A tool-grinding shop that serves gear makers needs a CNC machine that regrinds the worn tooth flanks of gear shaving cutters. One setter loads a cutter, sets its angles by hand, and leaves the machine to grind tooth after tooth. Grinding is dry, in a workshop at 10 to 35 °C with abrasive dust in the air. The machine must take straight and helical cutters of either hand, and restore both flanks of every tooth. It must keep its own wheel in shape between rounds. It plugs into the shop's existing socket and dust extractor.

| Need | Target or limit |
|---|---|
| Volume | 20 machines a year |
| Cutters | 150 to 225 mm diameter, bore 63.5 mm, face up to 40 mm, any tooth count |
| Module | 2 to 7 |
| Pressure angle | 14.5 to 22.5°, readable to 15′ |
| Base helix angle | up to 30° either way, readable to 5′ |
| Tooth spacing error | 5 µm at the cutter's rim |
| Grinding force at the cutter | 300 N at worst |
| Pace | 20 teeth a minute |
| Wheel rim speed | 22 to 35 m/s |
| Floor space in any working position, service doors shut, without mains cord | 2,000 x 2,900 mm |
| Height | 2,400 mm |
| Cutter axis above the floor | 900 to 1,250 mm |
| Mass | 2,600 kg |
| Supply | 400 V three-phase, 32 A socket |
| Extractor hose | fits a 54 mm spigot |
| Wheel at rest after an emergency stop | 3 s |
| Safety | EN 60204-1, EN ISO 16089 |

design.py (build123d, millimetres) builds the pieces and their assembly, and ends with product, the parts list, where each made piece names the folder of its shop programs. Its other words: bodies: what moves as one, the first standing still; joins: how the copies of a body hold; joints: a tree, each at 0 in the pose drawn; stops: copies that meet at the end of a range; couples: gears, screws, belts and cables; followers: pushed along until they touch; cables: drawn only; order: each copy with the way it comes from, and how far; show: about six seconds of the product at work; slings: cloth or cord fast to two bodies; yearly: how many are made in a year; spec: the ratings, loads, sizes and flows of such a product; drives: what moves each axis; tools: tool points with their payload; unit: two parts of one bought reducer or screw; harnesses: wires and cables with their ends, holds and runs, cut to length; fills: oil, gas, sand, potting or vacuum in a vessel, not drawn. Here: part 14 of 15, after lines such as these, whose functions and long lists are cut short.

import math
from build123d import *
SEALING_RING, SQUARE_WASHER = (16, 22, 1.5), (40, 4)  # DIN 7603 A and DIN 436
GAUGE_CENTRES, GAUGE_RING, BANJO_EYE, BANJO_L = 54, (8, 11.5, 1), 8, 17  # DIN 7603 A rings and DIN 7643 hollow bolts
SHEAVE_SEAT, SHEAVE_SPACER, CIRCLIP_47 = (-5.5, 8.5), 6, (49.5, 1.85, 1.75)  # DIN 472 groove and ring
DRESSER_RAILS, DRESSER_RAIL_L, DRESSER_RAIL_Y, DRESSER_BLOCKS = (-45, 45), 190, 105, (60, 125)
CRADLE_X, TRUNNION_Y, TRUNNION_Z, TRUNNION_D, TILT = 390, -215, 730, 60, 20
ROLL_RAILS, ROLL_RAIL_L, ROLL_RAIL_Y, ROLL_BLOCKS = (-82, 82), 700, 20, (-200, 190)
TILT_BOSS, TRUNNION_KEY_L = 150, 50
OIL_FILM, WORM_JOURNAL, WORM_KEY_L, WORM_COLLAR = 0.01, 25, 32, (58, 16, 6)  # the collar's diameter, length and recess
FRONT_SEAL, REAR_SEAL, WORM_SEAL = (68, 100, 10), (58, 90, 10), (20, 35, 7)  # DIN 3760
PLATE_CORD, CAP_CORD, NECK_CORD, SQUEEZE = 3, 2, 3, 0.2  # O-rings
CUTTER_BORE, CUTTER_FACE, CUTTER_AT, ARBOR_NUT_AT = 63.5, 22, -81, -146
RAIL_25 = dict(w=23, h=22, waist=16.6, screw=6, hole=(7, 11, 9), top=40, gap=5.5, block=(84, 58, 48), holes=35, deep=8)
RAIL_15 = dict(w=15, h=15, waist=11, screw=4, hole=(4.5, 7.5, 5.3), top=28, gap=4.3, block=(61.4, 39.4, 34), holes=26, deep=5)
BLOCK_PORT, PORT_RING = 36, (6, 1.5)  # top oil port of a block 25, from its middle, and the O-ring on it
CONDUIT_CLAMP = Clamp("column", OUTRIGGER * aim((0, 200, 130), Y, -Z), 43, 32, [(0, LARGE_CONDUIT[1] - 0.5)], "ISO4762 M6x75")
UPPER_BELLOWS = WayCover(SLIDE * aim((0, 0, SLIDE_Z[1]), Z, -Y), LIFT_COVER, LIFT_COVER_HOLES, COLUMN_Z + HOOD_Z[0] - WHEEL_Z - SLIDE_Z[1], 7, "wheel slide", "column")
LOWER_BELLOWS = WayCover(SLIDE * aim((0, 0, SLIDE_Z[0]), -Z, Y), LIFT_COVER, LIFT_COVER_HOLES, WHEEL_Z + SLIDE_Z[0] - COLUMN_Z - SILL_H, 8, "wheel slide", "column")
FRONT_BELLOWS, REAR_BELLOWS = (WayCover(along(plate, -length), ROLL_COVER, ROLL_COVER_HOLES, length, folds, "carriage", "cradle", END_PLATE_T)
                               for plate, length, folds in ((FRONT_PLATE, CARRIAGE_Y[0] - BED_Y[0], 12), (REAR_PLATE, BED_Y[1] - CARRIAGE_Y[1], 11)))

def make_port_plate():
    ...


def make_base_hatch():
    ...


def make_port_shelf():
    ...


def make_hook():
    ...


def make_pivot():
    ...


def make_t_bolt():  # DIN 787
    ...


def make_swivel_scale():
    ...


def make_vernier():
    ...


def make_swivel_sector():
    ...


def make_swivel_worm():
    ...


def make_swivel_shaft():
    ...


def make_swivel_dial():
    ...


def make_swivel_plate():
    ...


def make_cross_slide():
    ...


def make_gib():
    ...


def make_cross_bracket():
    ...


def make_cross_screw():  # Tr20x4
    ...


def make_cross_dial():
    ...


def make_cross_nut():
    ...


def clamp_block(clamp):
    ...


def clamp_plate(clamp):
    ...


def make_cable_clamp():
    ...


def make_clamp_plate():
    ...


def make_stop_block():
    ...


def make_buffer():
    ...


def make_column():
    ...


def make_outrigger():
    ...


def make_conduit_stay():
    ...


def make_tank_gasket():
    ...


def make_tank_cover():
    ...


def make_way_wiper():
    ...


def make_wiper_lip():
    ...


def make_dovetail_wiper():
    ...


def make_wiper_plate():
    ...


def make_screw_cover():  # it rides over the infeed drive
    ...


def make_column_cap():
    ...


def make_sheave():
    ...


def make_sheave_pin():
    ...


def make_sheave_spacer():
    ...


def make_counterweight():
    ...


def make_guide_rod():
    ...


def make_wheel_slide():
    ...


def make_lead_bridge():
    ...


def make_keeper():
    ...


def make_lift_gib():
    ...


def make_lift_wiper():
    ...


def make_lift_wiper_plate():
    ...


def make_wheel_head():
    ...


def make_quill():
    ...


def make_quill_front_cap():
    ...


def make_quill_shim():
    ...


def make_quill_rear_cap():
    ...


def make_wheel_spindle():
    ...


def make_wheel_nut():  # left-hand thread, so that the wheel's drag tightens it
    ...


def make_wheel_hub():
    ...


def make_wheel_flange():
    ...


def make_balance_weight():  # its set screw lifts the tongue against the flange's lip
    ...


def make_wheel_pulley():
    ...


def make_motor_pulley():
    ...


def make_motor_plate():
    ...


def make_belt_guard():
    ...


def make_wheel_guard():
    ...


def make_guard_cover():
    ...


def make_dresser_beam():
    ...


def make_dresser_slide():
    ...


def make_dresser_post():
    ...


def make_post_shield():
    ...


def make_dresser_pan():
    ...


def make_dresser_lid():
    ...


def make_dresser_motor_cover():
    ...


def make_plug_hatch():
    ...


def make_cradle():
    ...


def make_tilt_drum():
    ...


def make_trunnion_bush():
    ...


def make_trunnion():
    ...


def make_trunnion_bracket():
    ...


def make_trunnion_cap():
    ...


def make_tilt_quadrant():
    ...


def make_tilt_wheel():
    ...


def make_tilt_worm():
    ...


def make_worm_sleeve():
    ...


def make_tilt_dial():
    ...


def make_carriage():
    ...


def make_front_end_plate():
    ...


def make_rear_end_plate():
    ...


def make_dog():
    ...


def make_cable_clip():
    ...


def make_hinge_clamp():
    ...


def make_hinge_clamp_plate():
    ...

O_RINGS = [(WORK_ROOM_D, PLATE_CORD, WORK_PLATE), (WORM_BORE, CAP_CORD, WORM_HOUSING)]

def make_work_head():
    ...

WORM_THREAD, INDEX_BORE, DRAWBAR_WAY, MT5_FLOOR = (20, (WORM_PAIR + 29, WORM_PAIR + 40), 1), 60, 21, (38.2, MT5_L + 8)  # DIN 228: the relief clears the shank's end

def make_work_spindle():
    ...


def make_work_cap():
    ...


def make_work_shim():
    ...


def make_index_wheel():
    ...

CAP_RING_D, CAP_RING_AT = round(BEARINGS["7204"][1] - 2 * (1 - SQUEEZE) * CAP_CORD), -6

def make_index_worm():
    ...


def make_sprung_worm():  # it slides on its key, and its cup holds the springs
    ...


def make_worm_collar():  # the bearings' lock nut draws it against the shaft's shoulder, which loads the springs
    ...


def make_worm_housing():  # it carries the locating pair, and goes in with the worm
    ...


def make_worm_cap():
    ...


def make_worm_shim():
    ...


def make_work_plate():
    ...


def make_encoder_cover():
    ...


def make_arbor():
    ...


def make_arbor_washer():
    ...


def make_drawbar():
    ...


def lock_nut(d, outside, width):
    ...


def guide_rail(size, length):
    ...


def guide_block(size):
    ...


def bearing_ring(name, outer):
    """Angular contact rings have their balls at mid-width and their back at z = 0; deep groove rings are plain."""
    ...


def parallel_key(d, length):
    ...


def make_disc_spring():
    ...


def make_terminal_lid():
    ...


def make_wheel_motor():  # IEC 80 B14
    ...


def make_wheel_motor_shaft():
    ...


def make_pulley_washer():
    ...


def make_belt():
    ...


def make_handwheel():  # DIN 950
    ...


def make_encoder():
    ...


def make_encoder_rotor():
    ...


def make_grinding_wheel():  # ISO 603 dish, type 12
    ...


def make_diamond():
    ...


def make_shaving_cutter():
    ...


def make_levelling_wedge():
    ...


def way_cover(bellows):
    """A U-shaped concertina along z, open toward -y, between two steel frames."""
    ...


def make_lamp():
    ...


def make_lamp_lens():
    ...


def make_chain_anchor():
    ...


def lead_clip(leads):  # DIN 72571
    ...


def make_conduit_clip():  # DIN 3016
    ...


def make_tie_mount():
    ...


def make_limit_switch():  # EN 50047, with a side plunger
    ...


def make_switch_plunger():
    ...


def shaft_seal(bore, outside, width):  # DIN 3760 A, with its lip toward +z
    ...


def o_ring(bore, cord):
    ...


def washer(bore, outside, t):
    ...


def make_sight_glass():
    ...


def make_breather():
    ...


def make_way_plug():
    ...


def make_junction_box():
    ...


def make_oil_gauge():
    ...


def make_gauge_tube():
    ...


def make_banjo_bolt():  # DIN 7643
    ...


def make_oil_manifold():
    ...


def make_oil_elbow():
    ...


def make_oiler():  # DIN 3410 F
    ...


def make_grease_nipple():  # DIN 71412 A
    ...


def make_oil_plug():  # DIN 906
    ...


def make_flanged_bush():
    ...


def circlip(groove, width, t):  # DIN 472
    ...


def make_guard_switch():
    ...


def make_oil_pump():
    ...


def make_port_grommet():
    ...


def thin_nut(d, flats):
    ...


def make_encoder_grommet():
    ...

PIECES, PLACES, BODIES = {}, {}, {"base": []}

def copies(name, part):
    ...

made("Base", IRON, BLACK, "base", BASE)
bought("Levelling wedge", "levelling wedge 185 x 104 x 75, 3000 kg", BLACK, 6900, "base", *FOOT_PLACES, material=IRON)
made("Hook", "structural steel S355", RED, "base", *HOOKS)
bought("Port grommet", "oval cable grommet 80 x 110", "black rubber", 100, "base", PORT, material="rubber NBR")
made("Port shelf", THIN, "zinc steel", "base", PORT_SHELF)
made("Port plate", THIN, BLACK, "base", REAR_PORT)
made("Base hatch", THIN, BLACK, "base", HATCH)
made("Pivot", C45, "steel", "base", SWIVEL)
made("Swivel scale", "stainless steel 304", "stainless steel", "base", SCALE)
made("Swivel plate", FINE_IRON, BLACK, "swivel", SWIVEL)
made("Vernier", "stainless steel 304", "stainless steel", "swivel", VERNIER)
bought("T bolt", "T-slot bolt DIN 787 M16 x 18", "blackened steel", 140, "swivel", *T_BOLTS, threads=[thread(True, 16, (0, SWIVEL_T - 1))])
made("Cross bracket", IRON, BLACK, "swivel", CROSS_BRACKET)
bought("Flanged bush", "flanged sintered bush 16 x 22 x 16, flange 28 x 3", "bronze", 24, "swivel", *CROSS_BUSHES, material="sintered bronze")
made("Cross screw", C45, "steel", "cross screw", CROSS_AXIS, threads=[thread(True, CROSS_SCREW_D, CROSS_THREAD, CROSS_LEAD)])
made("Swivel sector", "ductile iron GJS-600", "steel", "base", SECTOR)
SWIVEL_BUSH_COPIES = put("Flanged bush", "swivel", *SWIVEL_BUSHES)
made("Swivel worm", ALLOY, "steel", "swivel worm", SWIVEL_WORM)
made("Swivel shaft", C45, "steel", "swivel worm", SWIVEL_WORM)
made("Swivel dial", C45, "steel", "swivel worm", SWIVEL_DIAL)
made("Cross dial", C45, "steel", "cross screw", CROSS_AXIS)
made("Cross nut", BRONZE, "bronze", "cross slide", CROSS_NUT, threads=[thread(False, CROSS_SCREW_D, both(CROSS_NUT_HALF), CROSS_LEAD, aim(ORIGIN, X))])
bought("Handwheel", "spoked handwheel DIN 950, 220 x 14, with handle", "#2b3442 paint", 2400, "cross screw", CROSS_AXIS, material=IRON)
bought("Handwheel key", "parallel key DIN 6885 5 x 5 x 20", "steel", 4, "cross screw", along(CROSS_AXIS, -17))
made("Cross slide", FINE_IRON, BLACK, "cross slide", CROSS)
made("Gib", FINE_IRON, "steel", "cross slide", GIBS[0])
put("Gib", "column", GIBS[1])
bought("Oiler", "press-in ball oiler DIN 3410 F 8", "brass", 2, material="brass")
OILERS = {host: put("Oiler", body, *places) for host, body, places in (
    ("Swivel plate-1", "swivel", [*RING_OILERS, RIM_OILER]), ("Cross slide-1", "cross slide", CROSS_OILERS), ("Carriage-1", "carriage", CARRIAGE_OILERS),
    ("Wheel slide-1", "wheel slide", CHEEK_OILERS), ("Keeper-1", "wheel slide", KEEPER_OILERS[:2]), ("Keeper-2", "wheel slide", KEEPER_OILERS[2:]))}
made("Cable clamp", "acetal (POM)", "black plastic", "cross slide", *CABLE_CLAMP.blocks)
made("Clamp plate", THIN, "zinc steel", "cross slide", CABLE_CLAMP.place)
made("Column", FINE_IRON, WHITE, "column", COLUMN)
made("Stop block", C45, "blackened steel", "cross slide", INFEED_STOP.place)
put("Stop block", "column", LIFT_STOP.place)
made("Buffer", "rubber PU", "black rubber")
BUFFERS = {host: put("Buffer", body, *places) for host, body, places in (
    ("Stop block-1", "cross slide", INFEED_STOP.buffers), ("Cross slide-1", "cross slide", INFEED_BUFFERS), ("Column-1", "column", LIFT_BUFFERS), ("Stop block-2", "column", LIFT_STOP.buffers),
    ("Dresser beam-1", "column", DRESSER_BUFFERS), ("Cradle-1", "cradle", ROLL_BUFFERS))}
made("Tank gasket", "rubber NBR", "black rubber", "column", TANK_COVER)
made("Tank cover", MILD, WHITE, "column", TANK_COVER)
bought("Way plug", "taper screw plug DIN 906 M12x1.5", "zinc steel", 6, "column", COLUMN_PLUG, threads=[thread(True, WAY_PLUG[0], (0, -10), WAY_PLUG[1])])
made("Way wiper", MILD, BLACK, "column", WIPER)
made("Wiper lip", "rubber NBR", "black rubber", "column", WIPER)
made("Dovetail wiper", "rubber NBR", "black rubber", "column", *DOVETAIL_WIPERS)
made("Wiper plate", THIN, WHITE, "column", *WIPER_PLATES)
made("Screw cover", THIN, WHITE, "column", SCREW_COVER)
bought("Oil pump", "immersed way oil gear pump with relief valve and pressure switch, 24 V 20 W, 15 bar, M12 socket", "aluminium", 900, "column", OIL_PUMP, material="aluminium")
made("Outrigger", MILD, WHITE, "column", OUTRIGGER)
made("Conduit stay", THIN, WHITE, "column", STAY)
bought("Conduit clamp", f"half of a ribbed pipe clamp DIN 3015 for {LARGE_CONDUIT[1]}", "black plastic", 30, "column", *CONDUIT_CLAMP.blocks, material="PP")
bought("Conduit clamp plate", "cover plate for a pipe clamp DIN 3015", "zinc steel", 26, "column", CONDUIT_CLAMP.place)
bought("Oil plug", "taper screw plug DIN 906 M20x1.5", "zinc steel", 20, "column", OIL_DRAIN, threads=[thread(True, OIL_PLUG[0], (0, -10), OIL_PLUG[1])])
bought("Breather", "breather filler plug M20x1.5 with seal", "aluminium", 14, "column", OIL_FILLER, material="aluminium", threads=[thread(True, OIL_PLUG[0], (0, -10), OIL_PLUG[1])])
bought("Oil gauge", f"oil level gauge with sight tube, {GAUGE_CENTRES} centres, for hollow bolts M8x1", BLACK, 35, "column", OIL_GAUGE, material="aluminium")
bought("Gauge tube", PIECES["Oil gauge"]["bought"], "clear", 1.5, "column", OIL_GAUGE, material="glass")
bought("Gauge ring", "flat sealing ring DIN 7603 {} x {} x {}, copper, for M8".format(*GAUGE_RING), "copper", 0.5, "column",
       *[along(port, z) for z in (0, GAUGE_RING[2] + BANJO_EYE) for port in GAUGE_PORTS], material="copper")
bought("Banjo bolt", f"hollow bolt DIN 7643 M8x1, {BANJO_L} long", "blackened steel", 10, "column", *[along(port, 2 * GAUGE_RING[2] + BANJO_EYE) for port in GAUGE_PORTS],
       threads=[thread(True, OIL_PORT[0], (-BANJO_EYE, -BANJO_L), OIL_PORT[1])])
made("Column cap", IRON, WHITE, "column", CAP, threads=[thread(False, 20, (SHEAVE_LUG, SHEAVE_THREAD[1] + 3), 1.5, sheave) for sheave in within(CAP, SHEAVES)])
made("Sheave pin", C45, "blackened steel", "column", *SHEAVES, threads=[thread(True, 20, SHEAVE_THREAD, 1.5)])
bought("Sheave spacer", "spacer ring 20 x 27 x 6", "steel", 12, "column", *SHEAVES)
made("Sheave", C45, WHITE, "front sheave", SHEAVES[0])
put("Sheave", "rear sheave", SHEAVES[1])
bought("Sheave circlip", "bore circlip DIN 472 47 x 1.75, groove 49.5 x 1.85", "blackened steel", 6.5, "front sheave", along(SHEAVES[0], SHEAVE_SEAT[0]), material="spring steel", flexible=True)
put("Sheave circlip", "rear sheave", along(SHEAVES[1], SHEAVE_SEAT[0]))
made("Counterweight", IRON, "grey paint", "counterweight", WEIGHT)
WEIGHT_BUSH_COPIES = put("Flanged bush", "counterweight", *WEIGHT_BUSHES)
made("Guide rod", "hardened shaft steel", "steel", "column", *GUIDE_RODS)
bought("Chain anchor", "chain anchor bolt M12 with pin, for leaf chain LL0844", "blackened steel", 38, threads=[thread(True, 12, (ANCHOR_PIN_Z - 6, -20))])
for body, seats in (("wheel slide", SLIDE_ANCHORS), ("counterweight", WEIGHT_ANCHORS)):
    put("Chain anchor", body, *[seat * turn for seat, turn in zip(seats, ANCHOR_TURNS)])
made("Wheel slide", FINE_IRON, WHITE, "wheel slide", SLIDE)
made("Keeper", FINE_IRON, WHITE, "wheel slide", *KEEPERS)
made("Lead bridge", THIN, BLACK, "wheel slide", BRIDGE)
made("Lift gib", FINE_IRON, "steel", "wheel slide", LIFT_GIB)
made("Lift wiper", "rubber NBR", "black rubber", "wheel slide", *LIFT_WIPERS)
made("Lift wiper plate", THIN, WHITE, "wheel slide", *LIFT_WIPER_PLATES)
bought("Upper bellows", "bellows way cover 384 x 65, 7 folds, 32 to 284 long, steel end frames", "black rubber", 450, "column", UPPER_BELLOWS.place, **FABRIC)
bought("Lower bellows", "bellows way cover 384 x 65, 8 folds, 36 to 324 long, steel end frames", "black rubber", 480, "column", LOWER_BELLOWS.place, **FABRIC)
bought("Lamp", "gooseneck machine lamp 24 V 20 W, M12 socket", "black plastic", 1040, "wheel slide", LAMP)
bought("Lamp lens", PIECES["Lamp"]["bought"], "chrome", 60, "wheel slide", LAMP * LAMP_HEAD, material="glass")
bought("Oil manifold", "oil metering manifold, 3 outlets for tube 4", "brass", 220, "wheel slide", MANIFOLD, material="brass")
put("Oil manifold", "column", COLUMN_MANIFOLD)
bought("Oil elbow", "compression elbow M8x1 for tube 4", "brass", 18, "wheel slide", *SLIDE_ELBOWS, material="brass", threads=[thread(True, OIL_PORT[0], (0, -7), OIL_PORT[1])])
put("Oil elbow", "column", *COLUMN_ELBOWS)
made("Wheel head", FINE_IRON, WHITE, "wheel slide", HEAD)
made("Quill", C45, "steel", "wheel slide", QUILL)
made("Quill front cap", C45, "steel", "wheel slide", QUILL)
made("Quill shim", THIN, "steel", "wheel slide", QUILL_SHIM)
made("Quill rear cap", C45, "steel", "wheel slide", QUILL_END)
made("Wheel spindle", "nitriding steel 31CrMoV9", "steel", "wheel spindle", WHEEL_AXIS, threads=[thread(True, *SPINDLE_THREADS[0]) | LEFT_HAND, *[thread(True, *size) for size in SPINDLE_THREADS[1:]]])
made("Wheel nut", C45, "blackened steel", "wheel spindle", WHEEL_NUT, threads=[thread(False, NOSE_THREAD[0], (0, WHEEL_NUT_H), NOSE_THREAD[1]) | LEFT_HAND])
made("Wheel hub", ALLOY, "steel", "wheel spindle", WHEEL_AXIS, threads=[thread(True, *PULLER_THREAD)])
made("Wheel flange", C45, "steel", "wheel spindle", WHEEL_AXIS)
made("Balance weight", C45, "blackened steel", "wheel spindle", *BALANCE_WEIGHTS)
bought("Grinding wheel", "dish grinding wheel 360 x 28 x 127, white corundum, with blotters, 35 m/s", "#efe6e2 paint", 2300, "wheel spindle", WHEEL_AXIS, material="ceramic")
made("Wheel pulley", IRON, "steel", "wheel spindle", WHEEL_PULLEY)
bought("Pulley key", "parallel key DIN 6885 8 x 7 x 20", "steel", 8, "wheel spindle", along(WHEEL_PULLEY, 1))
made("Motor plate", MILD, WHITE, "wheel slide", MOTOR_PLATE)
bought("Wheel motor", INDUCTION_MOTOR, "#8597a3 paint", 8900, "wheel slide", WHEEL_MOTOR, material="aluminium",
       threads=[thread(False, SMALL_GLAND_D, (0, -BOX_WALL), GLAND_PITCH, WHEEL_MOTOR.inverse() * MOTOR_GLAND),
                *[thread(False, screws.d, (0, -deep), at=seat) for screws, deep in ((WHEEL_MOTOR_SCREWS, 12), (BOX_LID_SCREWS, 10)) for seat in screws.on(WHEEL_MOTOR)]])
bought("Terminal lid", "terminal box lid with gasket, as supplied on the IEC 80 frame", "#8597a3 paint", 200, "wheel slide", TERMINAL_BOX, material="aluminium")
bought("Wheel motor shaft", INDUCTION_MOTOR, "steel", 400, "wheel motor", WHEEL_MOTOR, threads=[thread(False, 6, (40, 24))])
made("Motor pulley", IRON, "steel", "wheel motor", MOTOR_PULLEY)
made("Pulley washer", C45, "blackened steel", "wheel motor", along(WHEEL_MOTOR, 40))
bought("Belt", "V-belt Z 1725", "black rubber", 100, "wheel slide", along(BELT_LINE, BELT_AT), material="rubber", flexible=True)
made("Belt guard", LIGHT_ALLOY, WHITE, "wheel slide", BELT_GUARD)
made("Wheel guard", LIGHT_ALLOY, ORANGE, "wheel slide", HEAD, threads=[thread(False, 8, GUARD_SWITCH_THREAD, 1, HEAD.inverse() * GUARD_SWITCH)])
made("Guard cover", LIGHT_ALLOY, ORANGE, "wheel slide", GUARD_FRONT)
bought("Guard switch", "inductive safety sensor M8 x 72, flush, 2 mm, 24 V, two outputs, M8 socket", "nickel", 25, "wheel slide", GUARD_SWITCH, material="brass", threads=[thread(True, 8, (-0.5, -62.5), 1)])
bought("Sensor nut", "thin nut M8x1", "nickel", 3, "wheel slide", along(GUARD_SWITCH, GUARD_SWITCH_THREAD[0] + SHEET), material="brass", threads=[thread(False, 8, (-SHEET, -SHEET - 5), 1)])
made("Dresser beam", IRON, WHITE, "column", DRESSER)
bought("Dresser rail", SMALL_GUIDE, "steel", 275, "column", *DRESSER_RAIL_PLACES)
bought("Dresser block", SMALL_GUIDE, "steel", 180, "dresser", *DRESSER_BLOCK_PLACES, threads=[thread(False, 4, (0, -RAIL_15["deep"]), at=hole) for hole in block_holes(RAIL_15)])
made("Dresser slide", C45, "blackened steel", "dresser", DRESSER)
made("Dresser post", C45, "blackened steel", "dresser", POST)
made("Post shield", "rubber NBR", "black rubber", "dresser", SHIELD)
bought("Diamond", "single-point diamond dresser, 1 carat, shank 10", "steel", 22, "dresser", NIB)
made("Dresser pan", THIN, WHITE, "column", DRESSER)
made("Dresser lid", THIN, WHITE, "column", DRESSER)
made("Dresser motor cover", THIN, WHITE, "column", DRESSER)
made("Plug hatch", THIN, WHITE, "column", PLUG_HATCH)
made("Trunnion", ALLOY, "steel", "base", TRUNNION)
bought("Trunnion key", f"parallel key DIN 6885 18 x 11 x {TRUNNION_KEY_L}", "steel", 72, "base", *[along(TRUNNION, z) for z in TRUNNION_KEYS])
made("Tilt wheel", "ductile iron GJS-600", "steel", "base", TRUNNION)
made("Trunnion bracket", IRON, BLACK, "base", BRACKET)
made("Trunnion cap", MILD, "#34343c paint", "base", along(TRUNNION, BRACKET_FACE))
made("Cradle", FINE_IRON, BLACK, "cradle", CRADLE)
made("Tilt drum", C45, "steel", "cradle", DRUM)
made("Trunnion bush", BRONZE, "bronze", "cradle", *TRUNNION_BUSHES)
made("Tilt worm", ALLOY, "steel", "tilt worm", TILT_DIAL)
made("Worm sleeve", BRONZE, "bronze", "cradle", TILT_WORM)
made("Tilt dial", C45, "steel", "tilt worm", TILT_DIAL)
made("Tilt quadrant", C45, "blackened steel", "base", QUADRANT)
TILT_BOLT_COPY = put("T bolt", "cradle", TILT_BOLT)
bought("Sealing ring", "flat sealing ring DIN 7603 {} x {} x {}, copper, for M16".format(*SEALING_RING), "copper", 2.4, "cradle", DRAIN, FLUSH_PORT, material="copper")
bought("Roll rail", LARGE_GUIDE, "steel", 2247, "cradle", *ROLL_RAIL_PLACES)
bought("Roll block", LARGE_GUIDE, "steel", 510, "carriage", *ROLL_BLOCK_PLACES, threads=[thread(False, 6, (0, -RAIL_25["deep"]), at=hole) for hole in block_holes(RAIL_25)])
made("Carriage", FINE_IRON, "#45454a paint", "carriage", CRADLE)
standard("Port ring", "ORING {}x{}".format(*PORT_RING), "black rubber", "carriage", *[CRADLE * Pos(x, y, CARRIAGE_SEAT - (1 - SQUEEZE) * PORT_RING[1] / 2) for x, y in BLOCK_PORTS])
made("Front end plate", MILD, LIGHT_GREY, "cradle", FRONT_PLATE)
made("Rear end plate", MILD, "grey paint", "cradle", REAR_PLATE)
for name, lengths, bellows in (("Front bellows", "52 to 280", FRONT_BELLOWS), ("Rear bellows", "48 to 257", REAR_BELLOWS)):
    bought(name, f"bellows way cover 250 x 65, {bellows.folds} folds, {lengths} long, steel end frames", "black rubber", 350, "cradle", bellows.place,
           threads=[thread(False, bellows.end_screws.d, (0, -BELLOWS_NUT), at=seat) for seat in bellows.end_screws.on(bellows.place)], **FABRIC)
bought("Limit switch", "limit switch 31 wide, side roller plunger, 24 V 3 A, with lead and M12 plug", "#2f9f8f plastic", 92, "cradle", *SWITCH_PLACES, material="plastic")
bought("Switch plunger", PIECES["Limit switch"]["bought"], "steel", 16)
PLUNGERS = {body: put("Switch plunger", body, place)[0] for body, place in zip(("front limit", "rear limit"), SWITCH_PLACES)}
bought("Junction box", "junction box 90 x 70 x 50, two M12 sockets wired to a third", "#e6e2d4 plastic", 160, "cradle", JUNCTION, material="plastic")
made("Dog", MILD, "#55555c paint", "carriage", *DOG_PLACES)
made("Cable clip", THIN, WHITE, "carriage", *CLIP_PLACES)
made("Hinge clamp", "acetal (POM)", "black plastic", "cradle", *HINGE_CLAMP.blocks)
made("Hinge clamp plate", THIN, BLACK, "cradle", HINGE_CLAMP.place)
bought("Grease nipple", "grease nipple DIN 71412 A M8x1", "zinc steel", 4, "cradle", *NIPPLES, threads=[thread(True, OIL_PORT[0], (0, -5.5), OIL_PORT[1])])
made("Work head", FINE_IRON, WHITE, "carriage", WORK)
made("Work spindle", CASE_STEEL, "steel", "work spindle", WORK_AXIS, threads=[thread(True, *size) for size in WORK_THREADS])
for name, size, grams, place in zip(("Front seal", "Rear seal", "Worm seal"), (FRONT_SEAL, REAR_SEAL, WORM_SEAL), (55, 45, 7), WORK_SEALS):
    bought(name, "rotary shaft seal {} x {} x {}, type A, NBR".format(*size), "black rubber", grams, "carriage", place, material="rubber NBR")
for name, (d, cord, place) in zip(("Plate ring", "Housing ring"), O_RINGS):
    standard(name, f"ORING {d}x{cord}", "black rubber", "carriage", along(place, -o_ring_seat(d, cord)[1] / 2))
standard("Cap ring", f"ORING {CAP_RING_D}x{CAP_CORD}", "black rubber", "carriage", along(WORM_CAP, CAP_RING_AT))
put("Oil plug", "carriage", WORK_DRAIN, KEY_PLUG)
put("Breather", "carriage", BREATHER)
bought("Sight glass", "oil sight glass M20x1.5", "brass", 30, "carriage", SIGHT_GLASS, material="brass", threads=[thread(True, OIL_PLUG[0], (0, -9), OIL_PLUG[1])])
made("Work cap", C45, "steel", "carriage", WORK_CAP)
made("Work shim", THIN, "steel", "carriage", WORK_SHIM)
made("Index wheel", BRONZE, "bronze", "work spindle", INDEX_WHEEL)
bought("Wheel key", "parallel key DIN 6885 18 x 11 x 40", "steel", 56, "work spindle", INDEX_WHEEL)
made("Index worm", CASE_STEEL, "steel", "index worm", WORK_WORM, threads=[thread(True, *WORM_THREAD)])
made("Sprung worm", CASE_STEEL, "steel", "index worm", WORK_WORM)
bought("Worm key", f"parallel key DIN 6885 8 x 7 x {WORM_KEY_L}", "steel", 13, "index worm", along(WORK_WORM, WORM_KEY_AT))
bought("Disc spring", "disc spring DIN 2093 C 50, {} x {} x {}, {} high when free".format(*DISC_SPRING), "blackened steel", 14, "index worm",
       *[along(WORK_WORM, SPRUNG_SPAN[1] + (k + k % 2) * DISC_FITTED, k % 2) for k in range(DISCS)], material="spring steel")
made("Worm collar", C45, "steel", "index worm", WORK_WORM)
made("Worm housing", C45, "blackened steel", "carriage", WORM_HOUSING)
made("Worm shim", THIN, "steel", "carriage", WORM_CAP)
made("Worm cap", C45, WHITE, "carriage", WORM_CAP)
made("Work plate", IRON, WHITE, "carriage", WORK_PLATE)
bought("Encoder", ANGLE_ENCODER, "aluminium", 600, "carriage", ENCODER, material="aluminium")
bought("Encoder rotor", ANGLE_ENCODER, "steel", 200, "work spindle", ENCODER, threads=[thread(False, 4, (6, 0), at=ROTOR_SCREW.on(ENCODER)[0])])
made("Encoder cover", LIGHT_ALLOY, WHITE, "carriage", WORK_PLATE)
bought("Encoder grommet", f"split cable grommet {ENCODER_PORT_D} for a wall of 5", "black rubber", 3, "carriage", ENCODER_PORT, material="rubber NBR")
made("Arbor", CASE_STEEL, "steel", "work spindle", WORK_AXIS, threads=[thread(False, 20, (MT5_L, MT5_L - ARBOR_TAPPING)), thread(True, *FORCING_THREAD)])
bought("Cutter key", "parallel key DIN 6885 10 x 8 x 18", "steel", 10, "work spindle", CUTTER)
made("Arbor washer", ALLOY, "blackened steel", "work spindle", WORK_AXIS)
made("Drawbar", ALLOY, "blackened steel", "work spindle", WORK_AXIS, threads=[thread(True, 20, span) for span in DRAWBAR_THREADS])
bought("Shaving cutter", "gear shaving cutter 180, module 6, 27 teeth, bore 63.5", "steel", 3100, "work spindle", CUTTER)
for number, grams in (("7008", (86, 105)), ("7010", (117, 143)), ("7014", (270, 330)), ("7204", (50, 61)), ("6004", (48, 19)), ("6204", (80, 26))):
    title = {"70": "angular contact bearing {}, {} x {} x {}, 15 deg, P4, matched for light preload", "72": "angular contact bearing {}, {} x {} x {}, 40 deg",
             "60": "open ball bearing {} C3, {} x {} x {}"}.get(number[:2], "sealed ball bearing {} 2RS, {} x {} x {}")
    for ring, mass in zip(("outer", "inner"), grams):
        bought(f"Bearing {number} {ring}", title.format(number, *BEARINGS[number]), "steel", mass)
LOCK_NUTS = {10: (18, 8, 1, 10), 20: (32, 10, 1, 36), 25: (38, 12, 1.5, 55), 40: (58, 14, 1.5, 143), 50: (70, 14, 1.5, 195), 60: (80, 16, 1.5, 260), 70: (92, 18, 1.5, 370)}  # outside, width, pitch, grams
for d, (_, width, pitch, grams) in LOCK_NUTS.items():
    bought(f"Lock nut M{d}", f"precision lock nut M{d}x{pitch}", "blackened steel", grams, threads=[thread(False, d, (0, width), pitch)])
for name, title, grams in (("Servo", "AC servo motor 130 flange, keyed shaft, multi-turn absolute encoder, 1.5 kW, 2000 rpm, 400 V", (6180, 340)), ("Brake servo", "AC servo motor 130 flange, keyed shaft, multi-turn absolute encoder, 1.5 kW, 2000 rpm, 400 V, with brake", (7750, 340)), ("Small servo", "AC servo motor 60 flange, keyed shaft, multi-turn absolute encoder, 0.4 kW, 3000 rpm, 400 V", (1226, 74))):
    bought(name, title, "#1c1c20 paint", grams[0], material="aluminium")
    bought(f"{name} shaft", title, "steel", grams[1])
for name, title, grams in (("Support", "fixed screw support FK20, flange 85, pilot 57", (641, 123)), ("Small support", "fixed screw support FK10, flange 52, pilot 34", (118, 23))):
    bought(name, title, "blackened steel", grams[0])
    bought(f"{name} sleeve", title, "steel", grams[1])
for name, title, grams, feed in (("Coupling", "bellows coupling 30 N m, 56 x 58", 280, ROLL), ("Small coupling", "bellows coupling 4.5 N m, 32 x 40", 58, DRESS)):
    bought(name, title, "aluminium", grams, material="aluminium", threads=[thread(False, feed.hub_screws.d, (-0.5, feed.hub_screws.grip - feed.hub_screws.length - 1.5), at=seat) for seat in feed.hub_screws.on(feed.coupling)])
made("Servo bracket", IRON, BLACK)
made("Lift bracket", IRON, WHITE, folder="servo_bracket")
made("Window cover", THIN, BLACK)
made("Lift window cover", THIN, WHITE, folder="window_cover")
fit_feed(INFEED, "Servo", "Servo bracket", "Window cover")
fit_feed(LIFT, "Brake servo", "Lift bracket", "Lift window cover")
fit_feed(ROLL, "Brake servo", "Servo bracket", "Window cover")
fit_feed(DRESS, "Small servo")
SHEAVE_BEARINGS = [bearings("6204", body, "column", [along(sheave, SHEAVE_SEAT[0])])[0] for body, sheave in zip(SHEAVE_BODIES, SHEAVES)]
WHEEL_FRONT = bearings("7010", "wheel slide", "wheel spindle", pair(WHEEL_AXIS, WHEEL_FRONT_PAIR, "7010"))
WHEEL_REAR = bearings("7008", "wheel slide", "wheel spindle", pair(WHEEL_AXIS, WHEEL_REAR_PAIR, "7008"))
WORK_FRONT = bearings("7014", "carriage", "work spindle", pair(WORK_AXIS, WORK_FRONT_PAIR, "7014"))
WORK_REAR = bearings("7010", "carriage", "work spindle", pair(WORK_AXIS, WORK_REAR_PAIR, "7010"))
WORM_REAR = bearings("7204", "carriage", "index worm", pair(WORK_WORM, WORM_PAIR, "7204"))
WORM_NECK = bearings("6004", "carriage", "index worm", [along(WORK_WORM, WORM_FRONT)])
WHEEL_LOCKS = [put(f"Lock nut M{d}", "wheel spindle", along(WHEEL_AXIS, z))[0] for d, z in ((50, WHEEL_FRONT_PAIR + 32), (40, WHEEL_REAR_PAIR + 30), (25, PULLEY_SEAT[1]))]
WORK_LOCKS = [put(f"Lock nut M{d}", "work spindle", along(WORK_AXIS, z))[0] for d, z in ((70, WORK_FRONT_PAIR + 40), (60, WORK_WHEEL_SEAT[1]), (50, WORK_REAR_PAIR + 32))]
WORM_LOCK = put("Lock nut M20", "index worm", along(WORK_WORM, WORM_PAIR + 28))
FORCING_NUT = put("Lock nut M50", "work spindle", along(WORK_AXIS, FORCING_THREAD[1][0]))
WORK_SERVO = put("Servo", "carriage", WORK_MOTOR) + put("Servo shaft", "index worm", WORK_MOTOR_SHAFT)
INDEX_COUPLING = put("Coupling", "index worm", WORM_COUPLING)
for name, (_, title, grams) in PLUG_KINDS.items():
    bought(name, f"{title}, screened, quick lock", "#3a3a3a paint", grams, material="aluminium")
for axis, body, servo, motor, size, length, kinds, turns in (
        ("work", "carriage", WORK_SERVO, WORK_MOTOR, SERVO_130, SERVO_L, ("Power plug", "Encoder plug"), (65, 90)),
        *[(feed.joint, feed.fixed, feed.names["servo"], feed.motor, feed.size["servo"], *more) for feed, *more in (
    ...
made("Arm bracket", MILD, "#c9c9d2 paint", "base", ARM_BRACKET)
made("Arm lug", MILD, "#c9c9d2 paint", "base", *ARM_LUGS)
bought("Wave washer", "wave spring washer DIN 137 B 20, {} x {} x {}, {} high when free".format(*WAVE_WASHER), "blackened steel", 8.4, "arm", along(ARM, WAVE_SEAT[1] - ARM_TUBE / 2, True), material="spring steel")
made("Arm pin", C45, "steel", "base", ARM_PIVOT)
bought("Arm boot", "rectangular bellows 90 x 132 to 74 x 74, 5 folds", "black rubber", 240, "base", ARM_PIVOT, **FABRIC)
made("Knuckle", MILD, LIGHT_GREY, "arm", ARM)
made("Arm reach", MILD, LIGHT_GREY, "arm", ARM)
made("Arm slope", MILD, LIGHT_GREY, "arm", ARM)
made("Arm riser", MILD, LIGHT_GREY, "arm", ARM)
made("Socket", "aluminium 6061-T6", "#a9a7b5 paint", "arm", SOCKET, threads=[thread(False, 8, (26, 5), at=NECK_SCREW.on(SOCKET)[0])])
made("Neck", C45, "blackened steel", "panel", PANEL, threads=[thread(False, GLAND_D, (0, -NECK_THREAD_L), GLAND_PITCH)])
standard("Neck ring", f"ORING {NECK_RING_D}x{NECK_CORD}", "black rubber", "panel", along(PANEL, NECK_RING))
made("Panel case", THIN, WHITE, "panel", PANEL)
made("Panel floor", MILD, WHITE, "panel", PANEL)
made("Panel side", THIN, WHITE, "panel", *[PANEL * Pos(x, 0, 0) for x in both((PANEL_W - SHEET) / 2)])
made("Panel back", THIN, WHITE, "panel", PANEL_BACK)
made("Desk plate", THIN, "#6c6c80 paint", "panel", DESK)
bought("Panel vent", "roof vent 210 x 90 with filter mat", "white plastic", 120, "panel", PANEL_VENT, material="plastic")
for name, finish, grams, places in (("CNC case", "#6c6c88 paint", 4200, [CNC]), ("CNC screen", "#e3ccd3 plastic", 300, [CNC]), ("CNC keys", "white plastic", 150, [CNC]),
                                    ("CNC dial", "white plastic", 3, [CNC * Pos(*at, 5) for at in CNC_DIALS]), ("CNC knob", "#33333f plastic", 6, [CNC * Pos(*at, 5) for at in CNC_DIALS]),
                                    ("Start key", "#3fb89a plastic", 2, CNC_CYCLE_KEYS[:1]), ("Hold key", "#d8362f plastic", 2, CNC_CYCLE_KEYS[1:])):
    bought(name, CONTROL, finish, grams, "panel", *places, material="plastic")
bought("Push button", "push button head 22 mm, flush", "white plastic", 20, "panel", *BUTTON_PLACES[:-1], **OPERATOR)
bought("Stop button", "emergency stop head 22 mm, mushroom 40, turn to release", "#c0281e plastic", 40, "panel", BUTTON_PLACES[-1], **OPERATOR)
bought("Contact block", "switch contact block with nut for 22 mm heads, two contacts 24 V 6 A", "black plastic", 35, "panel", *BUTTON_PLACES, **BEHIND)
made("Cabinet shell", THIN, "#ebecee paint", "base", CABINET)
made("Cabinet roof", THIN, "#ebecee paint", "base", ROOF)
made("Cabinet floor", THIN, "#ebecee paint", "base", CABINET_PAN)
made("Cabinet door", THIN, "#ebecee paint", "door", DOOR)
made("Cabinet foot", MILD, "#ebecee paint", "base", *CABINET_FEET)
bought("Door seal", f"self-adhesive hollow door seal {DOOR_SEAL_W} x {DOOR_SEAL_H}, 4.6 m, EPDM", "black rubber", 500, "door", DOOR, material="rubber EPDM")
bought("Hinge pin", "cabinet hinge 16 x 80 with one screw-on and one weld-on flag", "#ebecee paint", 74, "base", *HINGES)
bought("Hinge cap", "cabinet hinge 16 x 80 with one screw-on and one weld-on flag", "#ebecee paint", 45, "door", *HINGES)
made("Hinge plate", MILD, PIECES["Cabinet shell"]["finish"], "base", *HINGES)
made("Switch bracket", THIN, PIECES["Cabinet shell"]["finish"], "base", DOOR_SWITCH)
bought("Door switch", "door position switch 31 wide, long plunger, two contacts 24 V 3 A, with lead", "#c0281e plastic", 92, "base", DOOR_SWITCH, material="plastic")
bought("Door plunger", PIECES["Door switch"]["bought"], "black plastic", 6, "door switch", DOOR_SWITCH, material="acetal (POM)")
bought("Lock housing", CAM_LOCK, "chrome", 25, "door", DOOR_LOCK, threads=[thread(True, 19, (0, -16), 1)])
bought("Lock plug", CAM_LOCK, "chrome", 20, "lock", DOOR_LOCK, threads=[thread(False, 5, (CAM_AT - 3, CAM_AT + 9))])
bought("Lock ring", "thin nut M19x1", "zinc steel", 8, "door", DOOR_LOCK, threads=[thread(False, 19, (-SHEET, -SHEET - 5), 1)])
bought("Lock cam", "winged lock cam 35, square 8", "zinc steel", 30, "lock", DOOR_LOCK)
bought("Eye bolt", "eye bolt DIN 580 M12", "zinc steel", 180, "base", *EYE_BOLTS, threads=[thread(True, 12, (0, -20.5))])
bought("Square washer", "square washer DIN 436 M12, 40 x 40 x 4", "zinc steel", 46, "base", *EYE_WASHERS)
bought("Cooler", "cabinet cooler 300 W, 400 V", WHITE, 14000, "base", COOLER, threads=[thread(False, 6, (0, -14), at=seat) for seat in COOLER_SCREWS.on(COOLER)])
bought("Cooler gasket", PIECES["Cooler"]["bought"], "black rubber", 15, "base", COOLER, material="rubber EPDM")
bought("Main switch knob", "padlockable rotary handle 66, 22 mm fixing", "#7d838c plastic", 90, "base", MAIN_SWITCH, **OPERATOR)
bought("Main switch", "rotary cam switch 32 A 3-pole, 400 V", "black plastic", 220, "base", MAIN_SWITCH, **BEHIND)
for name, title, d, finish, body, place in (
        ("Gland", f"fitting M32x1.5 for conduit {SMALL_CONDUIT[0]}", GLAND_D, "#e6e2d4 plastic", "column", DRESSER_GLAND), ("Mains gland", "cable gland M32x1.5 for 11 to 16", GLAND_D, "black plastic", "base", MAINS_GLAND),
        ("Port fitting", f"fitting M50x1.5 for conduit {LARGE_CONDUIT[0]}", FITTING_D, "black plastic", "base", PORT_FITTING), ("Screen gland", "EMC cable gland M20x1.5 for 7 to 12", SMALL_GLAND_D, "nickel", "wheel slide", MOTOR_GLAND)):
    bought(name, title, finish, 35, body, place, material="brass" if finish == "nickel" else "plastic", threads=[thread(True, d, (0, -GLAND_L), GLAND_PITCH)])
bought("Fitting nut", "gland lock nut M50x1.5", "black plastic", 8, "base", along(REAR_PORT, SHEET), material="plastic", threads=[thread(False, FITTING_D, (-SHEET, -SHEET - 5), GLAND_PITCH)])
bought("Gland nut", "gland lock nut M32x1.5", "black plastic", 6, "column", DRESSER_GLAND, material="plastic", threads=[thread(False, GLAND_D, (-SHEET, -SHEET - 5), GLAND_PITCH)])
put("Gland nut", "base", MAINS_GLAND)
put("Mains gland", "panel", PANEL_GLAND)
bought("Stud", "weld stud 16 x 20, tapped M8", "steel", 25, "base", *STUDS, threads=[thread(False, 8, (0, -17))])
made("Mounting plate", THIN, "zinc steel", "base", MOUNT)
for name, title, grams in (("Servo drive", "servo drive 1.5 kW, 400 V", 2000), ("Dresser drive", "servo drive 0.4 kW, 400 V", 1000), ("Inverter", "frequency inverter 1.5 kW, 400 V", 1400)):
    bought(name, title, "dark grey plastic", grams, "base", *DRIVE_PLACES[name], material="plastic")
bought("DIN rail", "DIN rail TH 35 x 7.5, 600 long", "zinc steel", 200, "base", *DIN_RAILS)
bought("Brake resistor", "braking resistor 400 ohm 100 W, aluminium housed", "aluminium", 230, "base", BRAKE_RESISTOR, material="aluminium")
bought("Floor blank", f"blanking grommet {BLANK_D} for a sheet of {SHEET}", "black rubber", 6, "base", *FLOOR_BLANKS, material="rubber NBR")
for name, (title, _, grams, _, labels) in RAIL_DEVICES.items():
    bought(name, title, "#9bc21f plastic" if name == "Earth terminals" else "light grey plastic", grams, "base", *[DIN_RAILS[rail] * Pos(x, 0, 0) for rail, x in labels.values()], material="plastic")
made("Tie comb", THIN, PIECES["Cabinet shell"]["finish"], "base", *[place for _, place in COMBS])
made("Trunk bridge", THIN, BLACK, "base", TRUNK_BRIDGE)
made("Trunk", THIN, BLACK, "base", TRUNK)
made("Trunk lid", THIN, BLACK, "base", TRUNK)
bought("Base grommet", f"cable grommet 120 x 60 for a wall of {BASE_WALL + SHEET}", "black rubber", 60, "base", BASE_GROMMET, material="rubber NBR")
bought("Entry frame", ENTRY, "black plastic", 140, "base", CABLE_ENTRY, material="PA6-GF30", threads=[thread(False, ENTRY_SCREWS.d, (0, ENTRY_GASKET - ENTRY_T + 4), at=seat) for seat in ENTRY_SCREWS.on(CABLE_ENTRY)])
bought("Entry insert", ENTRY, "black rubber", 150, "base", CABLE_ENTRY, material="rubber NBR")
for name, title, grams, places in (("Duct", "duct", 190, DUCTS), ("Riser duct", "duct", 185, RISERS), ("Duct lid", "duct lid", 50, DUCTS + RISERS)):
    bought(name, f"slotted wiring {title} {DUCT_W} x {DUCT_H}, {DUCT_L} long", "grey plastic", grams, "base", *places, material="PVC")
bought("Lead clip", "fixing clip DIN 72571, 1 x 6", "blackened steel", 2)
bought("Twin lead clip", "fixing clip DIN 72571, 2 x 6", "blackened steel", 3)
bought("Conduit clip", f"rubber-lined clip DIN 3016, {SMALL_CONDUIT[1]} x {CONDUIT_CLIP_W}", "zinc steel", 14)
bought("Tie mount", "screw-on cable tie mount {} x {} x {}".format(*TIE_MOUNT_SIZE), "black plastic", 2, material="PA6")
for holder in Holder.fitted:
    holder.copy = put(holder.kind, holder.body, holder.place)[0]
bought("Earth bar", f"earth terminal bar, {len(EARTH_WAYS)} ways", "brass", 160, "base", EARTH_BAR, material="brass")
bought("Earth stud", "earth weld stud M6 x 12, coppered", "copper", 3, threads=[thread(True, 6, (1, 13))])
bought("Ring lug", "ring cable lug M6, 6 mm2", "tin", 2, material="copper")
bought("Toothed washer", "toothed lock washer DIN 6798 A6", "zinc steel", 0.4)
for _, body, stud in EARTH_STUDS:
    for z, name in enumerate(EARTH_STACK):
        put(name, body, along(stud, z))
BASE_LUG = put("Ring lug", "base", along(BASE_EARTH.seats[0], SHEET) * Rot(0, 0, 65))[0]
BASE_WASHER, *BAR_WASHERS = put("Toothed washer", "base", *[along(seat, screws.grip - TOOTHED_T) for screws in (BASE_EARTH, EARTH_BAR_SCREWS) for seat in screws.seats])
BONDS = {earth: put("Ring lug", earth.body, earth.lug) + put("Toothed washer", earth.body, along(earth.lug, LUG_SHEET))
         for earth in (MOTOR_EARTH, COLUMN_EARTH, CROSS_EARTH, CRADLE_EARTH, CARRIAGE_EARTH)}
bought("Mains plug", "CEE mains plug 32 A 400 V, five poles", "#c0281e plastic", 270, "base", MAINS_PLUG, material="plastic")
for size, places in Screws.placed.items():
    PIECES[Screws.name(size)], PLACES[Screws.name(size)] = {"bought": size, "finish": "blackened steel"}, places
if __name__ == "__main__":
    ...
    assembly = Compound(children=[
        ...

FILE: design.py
        *[place * part for place, part in copies("Levelling wedge", make_levelling_wedge())],  # Levelling wedge
        *[place * part for place, part in copies("Hook", make_hook())],  # Hook
        PLACES["Port grommet"][0] * make_port_grommet(),  # Port grommet-1
        PLACES["Port shelf"][0] * make_port_shelf(),  # Port shelf-1
        PLACES["Port plate"][0] * make_port_plate(),  # Port plate-1
        PLACES["Base hatch"][0] * make_base_hatch(),  # Base hatch-1
        PLACES["Pivot"][0] * make_pivot(),  # Pivot-1
        PLACES["Swivel scale"][0] * make_swivel_scale(),  # Swivel scale-1
        PLACES["Swivel plate"][0] * make_swivel_plate(),  # Swivel plate-1
        PLACES["Vernier"][0] * make_vernier(),  # Vernier-1
        *[place * part for place, part in copies("T bolt", make_t_bolt())],  # T bolt
        PLACES["Cross bracket"][0] * make_cross_bracket(),  # Cross bracket-1
        *[place * part for place, part in copies("Flanged bush", make_flanged_bush())],  # Flanged bush
        PLACES["Cross screw"][0] * make_cross_screw(),  # Cross screw-1
        PLACES["Swivel sector"][0] * make_swivel_sector(),  # Swivel sector-1
        PLACES["Swivel worm"][0] * make_swivel_worm(),  # Swivel worm-1
        PLACES["Swivel shaft"][0] * make_swivel_shaft(),  # Swivel shaft-1

        PLACES["Swivel dial"][0] * make_swivel_dial(),  # Swivel dial-1
        PLACES["Cross dial"][0] * make_cross_dial(),  # Cross dial-1
        PLACES["Cross nut"][0] * make_cross_nut(),  # Cross nut-1
        PLACES["Handwheel"][0] * make_handwheel(),  # Handwheel-1
        PLACES["Handwheel key"][0] * parallel_key(14, 20),  # Handwheel key-1
        PLACES["Cross slide"][0] * make_cross_slide(),  # Cross slide-1
        *[place * part for place, part in copies("Gib", make_gib())],  # Gib
        *[place * part for place, part in copies("Oiler", make_oiler())],  # Oiler
        *[place * part for place, part in copies("Cable clamp", make_cable_clamp())],  # Cable clamp
        PLACES["Clamp plate"][0] * make_clamp_plate(),  # Clamp plate-1
        PLACES["Column"][0] * make_column(),  # Column-1
        *[place * part for place, part in copies("Stop block", make_stop_block())],  # Stop block
        *[place * part for place, part in copies("Buffer", make_buffer())],  # Buffer
        PLACES["Tank gasket"][0] * make_tank_gasket(),  # Tank gasket-1
        PLACES["Tank cover"][0] * make_tank_cover(),  # Tank cover-1
        PLACES["Way plug"][0] * make_way_plug(),  # Way plug-1
        PLACES["Way wiper"][0] * make_way_wiper(),  # Way wiper-1
        PLACES["Wiper lip"][0] * make_wiper_lip(),  # Wiper lip-1
        *[place * part for place, part in copies("Dovetail wiper", make_dovetail_wiper())],  # Dovetail wiper
        *[place * part for place, part in copies("Wiper plate", make_wiper_plate())],  # Wiper plate
        PLACES["Screw cover"][0] * make_screw_cover(),  # Screw cover-1
        PLACES["Oil pump"][0] * make_oil_pump(),  # Oil pump-1
        PLACES["Outrigger"][0] * make_outrigger(),  # Outrigger-1
        PLACES["Conduit stay"][0] * make_conduit_stay(),  # Conduit stay-1
        *[place * part for place, part in copies("Conduit clamp", clamp_block(CONDUIT_CLAMP))],  # Conduit clamp
        PLACES["Conduit clamp plate"][0] * clamp_plate(CONDUIT_CLAMP),  # Conduit clamp plate-1
        *[place * part for place, part in copies("Oil plug", make_oil_plug())],  # Oil plug
        *[place * part for place, part in copies("Breather", make_breather())],  # Breather
        PLACES["Oil gauge"][0] * make_oil_gauge(),  # Oil gauge-1
        PLACES["Gauge tube"][0] * make_gauge_tube(),  # Gauge tube-1
        *[place * part for place, part in copies("Gauge ring", washer(GAUGE_RING[0] + 0.2, *GAUGE_RING[1:]))],  # Gauge ring
        *[place * part for place, part in copies("Banjo bolt", make_banjo_bolt())],  # Banjo bolt
        PLACES["Column cap"][0] * make_column_cap(),  # Column cap-1
        *[place * part for place, part in copies("Sheave pin", make_sheave_pin())],  # Sheave pin
        *[place * part for place, part in copies("Sheave spacer", make_sheave_spacer())],  # Sheave spacer
        *[place * part for place, part in copies("Sheave", make_sheave())],  # Sheave
        *[place * part for place, part in copies("Sheave circlip", circlip(*CIRCLIP_47))],  # Sheave circlip
        PLACES["Counterweight"][0] * make_counterweight(),  # Counterweight-1
        *[place * part for place, part in copies("Guide rod", make_guide_rod())],  # Guide rod
        *[place * part for place, part in copies("Chain anchor", make_chain_anchor())],  # Chain anchor
        PLACES["Wheel slide"][0] * make_wheel_slide(),  # Wheel slide-1
        *[place * part for place, part in copies("Keeper", make_keeper())],  # Keeper
        PLACES["Lead bridge"][0] * make_lead_bridge(),  # Lead bridge-1
        PLACES["Lift gib"][0] * make_lift_gib(),  # Lift gib-1
        *[place * part for place, part in copies("Lift wiper", make_lift_wiper())],  # Lift wiper
        *[place * part for place, part in copies("Lift wiper plate", make_lift_wiper_plate())],  # Lift wiper plate
        PLACES["Upper bellows"][0] * way_cover(UPPER_BELLOWS),  # Upper bellows-1
        PLACES["Lower bellows"][0] * way_cover(LOWER_BELLOWS),  # Lower bellows-1
        PLACES["Lamp"][0] * make_lamp(),  # Lamp-1
        PLACES["Lamp lens"][0] * make_lamp_lens(),  # Lamp lens-1
        *[place * part for place, part in copies("Oil manifold", make_oil_manifold())],  # Oil manifold
        *[place * part for place, part in copies("Oil elbow", make_oil_elbow())],  # Oil elbow
        PLACES["Wheel head"][0] * make_wheel_head(),  # Wheel head-1
        PLACES["Quill"][0] * make_quill(),  # Quill-1
        PLACES["Quill front cap"][0] * make_quill_front_cap(),  # Quill front cap-1
        PLACES["Quill shim"][0] * make_quill_shim(),  # Quill shim-1
        PLACES["Quill rear cap"][0] * make_quill_rear_cap(),  # Quill rear cap-1
        PLACES["Wheel spindle"][0] * make_wheel_spindle(),  # Wheel spindle-1
        PLACES["Wheel nut"][0] * make_wheel_nut(),  # Wheel nut-1
        PLACES["Wheel hub"][0] * make_wheel_hub(),  # Wheel hub-1
        PLACES["Wheel flange"][0] * make_wheel_flange(),  # Wheel flange-1
        *[place * part for place, part in copies("Balance weight", make_balance_weight())],  # Balance weight
        PLACES["Grinding wheel"][0] * make_grinding_wheel(),  # Grinding wheel-1
        PLACES["Wheel pulley"][0] * make_wheel_pulley(),  # Wheel pulley-1
        PLACES["Pulley key"][0] * parallel_key(30, 20),  # Pulley key-1
        PLACES["Motor plate"][0] * make_motor_plate(),  # Motor plate-1
        PLACES["Wheel motor"][0] * make_wheel_motor(),  # Wheel motor-1
        PLACES["Terminal lid"][0] * make_terminal_lid(),  # Terminal lid-1
        PLACES["Wheel motor shaft"][0] * make_wheel_motor_shaft(),  # Wheel motor shaft-1
        PLACES["Motor pulley"][0] * make_motor_pulley(),  # Motor pulley-1
        PLACES["Pulley washer"][0] * make_pulley_washer(),  # Pulley washer-1
        PLACES["Belt"][0] * make_belt(),  # Belt-1
        PLACES["Belt guard"][0] * make_belt_guard(),  # Belt guard-1
        PLACES["Wheel guard"][0] * make_wheel_guard(),  # Wheel guard-1
        PLACES["Guard cover"][0] * make_guard_cover(),  # Guard cover-1
        PLACES["Guard switch"][0] * make_guard_switch(),  # Guard switch-1
        PLACES["Sensor nut"][0] * thin_nut(8, 13),  # Sensor nut-1
        PLACES["Dresser beam"][0] * make_dresser_beam(),  # Dresser beam-1
        *[place * part for place, part in copies("Dresser rail", guide_rail(RAIL_15, DRESSER_RAIL_L))],  # Dresser rail
        *[place * part for place, part in copies("Dresser block", guide_block(RAIL_15))],  # Dresser block
        PLACES["Dresser slide"][0] * make_dresser_slide(),  # Dresser slide-1
        PLACES["Dresser post"][0] * make_dresser_post(),  # Dresser post-1
        PLACES["Post shield"][0] * make_post_shield(),  # Post shield-1
        PLACES["Diamond"][0] * make_diamond(),  # Diamond-1
        PLACES["Dresser pan"][0] * make_dresser_pan(),  # Dresser pan-1
        PLACES["Dresser lid"][0] * make_dresser_lid(),  # Dresser lid-1
        PLACES["Dresser motor cover"][0] * make_dresser_motor_cover(),  # Dresser motor cover-1
        PLACES["Plug hatch"][0] * make_plug_hatch(),  # Plug hatch-1
        PLACES["Trunnion"][0] * make_trunnion(),  # Trunnion-1
        *[place * part for place, part in copies("Trunnion key", parallel_key(TRUNNION_D, TRUNNION_KEY_L))],  # Trunnion key
        PLACES["Tilt wheel"][0] * make_tilt_wheel(),  # Tilt wheel-1
        PLACES["Trunnion bracket"][0] * make_trunnion_bracket(),  # Trunnion bracket-1
        PLACES["Trunnion cap"][0] * make_trunnion_cap(),  # Trunnion cap-1
        PLACES["Cradle"][0] * make_cradle(),  # Cradle-1
        PLACES["Tilt drum"][0] * make_tilt_drum(),  # Tilt drum-1
        *[place * part for place, part in copies("Trunnion bush", make_trunnion_bush())],  # Trunnion bush
        PLACES["Tilt worm"][0] * make_tilt_worm(),  # Tilt worm-1
        PLACES["Worm sleeve"][0] * make_worm_sleeve(),  # Worm sleeve-1
        PLACES["Tilt dial"][0] * make_tilt_dial(),  # Tilt dial-1
        PLACES["Tilt quadrant"][0] * make_tilt_quadrant(),  # Tilt quadrant-1
        *[place * part for place, part in copies("Sealing ring", washer(SEALING_RING[0] + 0.2, *SEALING_RING[1:]))],  # Sealing ring
        *[place * part for place, part in copies("Roll rail", guide_rail(RAIL_25, ROLL_RAIL_L))],  # Roll rail
        *[place * part for place, part in copies("Roll block", guide_block(RAIL_25))],  # Roll block
        PLACES["Carriage"][0] * make_carriage(),  # Carriage-1
        *[place * part for place, part in copies("Port ring", o_ring(*PORT_RING))],  # Port ring
        PLACES["Front end plate"][0] * make_front_end_plate(),  # Front end plate-1
        PLACES["Rear end plate"][0] * make_rear_end_plate(),  # Rear end plate-1
        PLACES["Front bellows"][0] * way_cover(FRONT_BELLOWS),  # Front bellows-1
        PLACES["Rear bellows"][0] * way_cover(REAR_BELLOWS),  # Rear bellows-1
        *[place * part for place, part in copies("Limit switch", make_limit_switch())],  # Limit switch
        *[place * part for place, part in copies("Switch plunger", make_switch_plunger())],  # Switch plunger
        *[place * part for place, part in copies("Lead clip", lead_clip(1))],  # Lead clip
        *[place * part for place, part in copies("Twin lead clip", lead_clip(2))],  # Twin lead clip
        *[place * part for place, part in copies("Conduit clip", make_conduit_clip())],  # Conduit clip
        *[place * part for place, part in copies("Tie mount", make_tie_mount())],  # Tie mount
        PLACES["Junction box"][0] * make_junction_box(),  # Junction box-1
        *[place * part for place, part in copies("Dog", make_dog())],  # Dog
        *[place * part for place, part in copies("Cable clip", make_cable_clip())],  # Cable clip
        *[place * part for place, part in copies("Hinge clamp", make_hinge_clamp())],  # Hinge clamp
        PLACES["Hinge clamp plate"][0] * make_hinge_clamp_plate(),  # Hinge clamp plate-1
        *[place * part for place, part in copies("Grease nipple", make_grease_nipple())],  # Grease nipple
        PLACES["Work head"][0] * make_work_head(),  # Work head-1
        PLACES["Work spindle"][0] * make_work_spindle(),  # Work spindle-1
        PLACES["Front seal"][0] * shaft_seal(*FRONT_SEAL),  # Front seal-1
        PLACES["Rear seal"][0] * shaft_seal(*REAR_SEAL),  # Rear seal-1
        PLACES["Worm seal"][0] * shaft_seal(*WORM_SEAL),  # Worm seal-1
        PLACES["Plate ring"][0] * o_ring(*O_RINGS[0][:2]),  # Plate ring-1
        PLACES["Housing ring"][0] * o_ring(*O_RINGS[1][:2]),  # Housing ring-1
        PLACES["Cap ring"][0] * o_ring(CAP_RING_D, CAP_CORD),  # Cap ring-1
        PLACES["Sight glass"][0] * make_sight_glass(),  # Sight glass-1
        PLACES["Work cap"][0] * make_work_cap(),  # Work cap-1
        PLACES["Work shim"][0] * make_work_shim(),  # Work shim-1
        PLACES["Index wheel"][0] * make_index_wheel(),  # Index wheel-1
        PLACES["Wheel key"][0] * parallel_key(INDEX_BORE, 40),  # Wheel key-1
        PLACES["Index worm"][0] * make_index_worm(),  # Index worm-1
        PLACES["Sprung worm"][0] * make_sprung_worm(),  # Sprung worm-1
        PLACES["Worm key"][0] * parallel_key(WORM_JOURNAL, WORM_KEY_L),  # Worm key-1
        *[place * part for place, part in copies("Disc spring", make_disc_spring())],  # Disc spring
        PLACES["Worm collar"][0] * make_worm_collar(),  # Worm collar-1
        PLACES["Worm housing"][0] * make_worm_housing(),  # Worm housing-1
        PLACES["Worm shim"][0] * make_worm_shim(),  # Worm shim-1
        PLACES["Worm cap"][0] * make_worm_cap(),  # Worm cap-1
        PLACES["Work plate"][0] * make_work_plate(),  # Work plate-1
        PLACES["Encoder"][0] * make_encoder(),  # Encoder-1
        PLACES["Encoder rotor"][0] * make_encoder_rotor(),  # Encoder rotor-1
        PLACES["Encoder cover"][0] * make_encoder_cover(),  # Encoder cover-1
        PLACES["Encoder grommet"][0] * make_encoder_grommet(),  # Encoder grommet-1
        PLACES["Arbor"][0] * make_arbor(),  # Arbor-1
        PLACES["Cutter key"][0] * parallel_key(CUTTER_BORE, 18),  # Cutter key-1
        PLACES["Arbor washer"][0] * make_arbor_washer(),  # Arbor washer-1
        PLACES["Drawbar"][0] * make_drawbar(),  # Drawbar-1
        PLACES["Shaving cutter"][0] * make_shaving_cutter(),  # Shaving cutter-1
        *[place * part for place, part in copies("Bearing 7008 outer", bearing_ring("7008", True))],  # Bearing 7008 outer
        *[place * part for place, part in copies("Bearing 7008 inner", bearing_ring("7008", False))],  # Bearing 7008 inner
        *[place * part for place, part in copies("Bearing 7010 outer", bearing_ring("7010", True))],  # Bearing 7010 outer
        *[place * part for place, part in copies("Bearing 7010 inner", bearing_ring("7010", False))],  # Bearing 7010 inner
        *[place * part for place, part in copies("Bearing 7014 outer", bearing_ring("7014", True))],  # Bearing 7014 outer
        *[place * part for place, part in copies("Bearing 7014 inner", bearing_ring("7014", False))],  # Bearing 7014 inner
        *[place * part for place, part in copies("Bearing 7204 outer", bearing_ring("7204", True))],  # Bearing 7204 outer
        *[place * part for place, part in copies("Bearing 7204 inner", bearing_ring("7204", False))],  # Bearing 7204 inner
        PLACES["Bearing 6004 outer"][0] * bearing_ring("6004", True),  # Bearing 6004 outer-1
        PLACES["Bearing 6004 inner"][0] * bearing_ring("6004", False),  # Bearing 6004 inner-1
        *[place * part for place, part in copies("Bearing 6204 outer", bearing_ring("6204", True))],  # Bearing 6204 outer
        *[place * part for place, part in copies("Bearing 6204 inner", bearing_ring("6204", False))],  # Bearing 6204 inner
        PLACES["Lock nut M10"][0] * lock_nut(10, *LOCK_NUTS[10][:2]),  # Lock nut M10-1
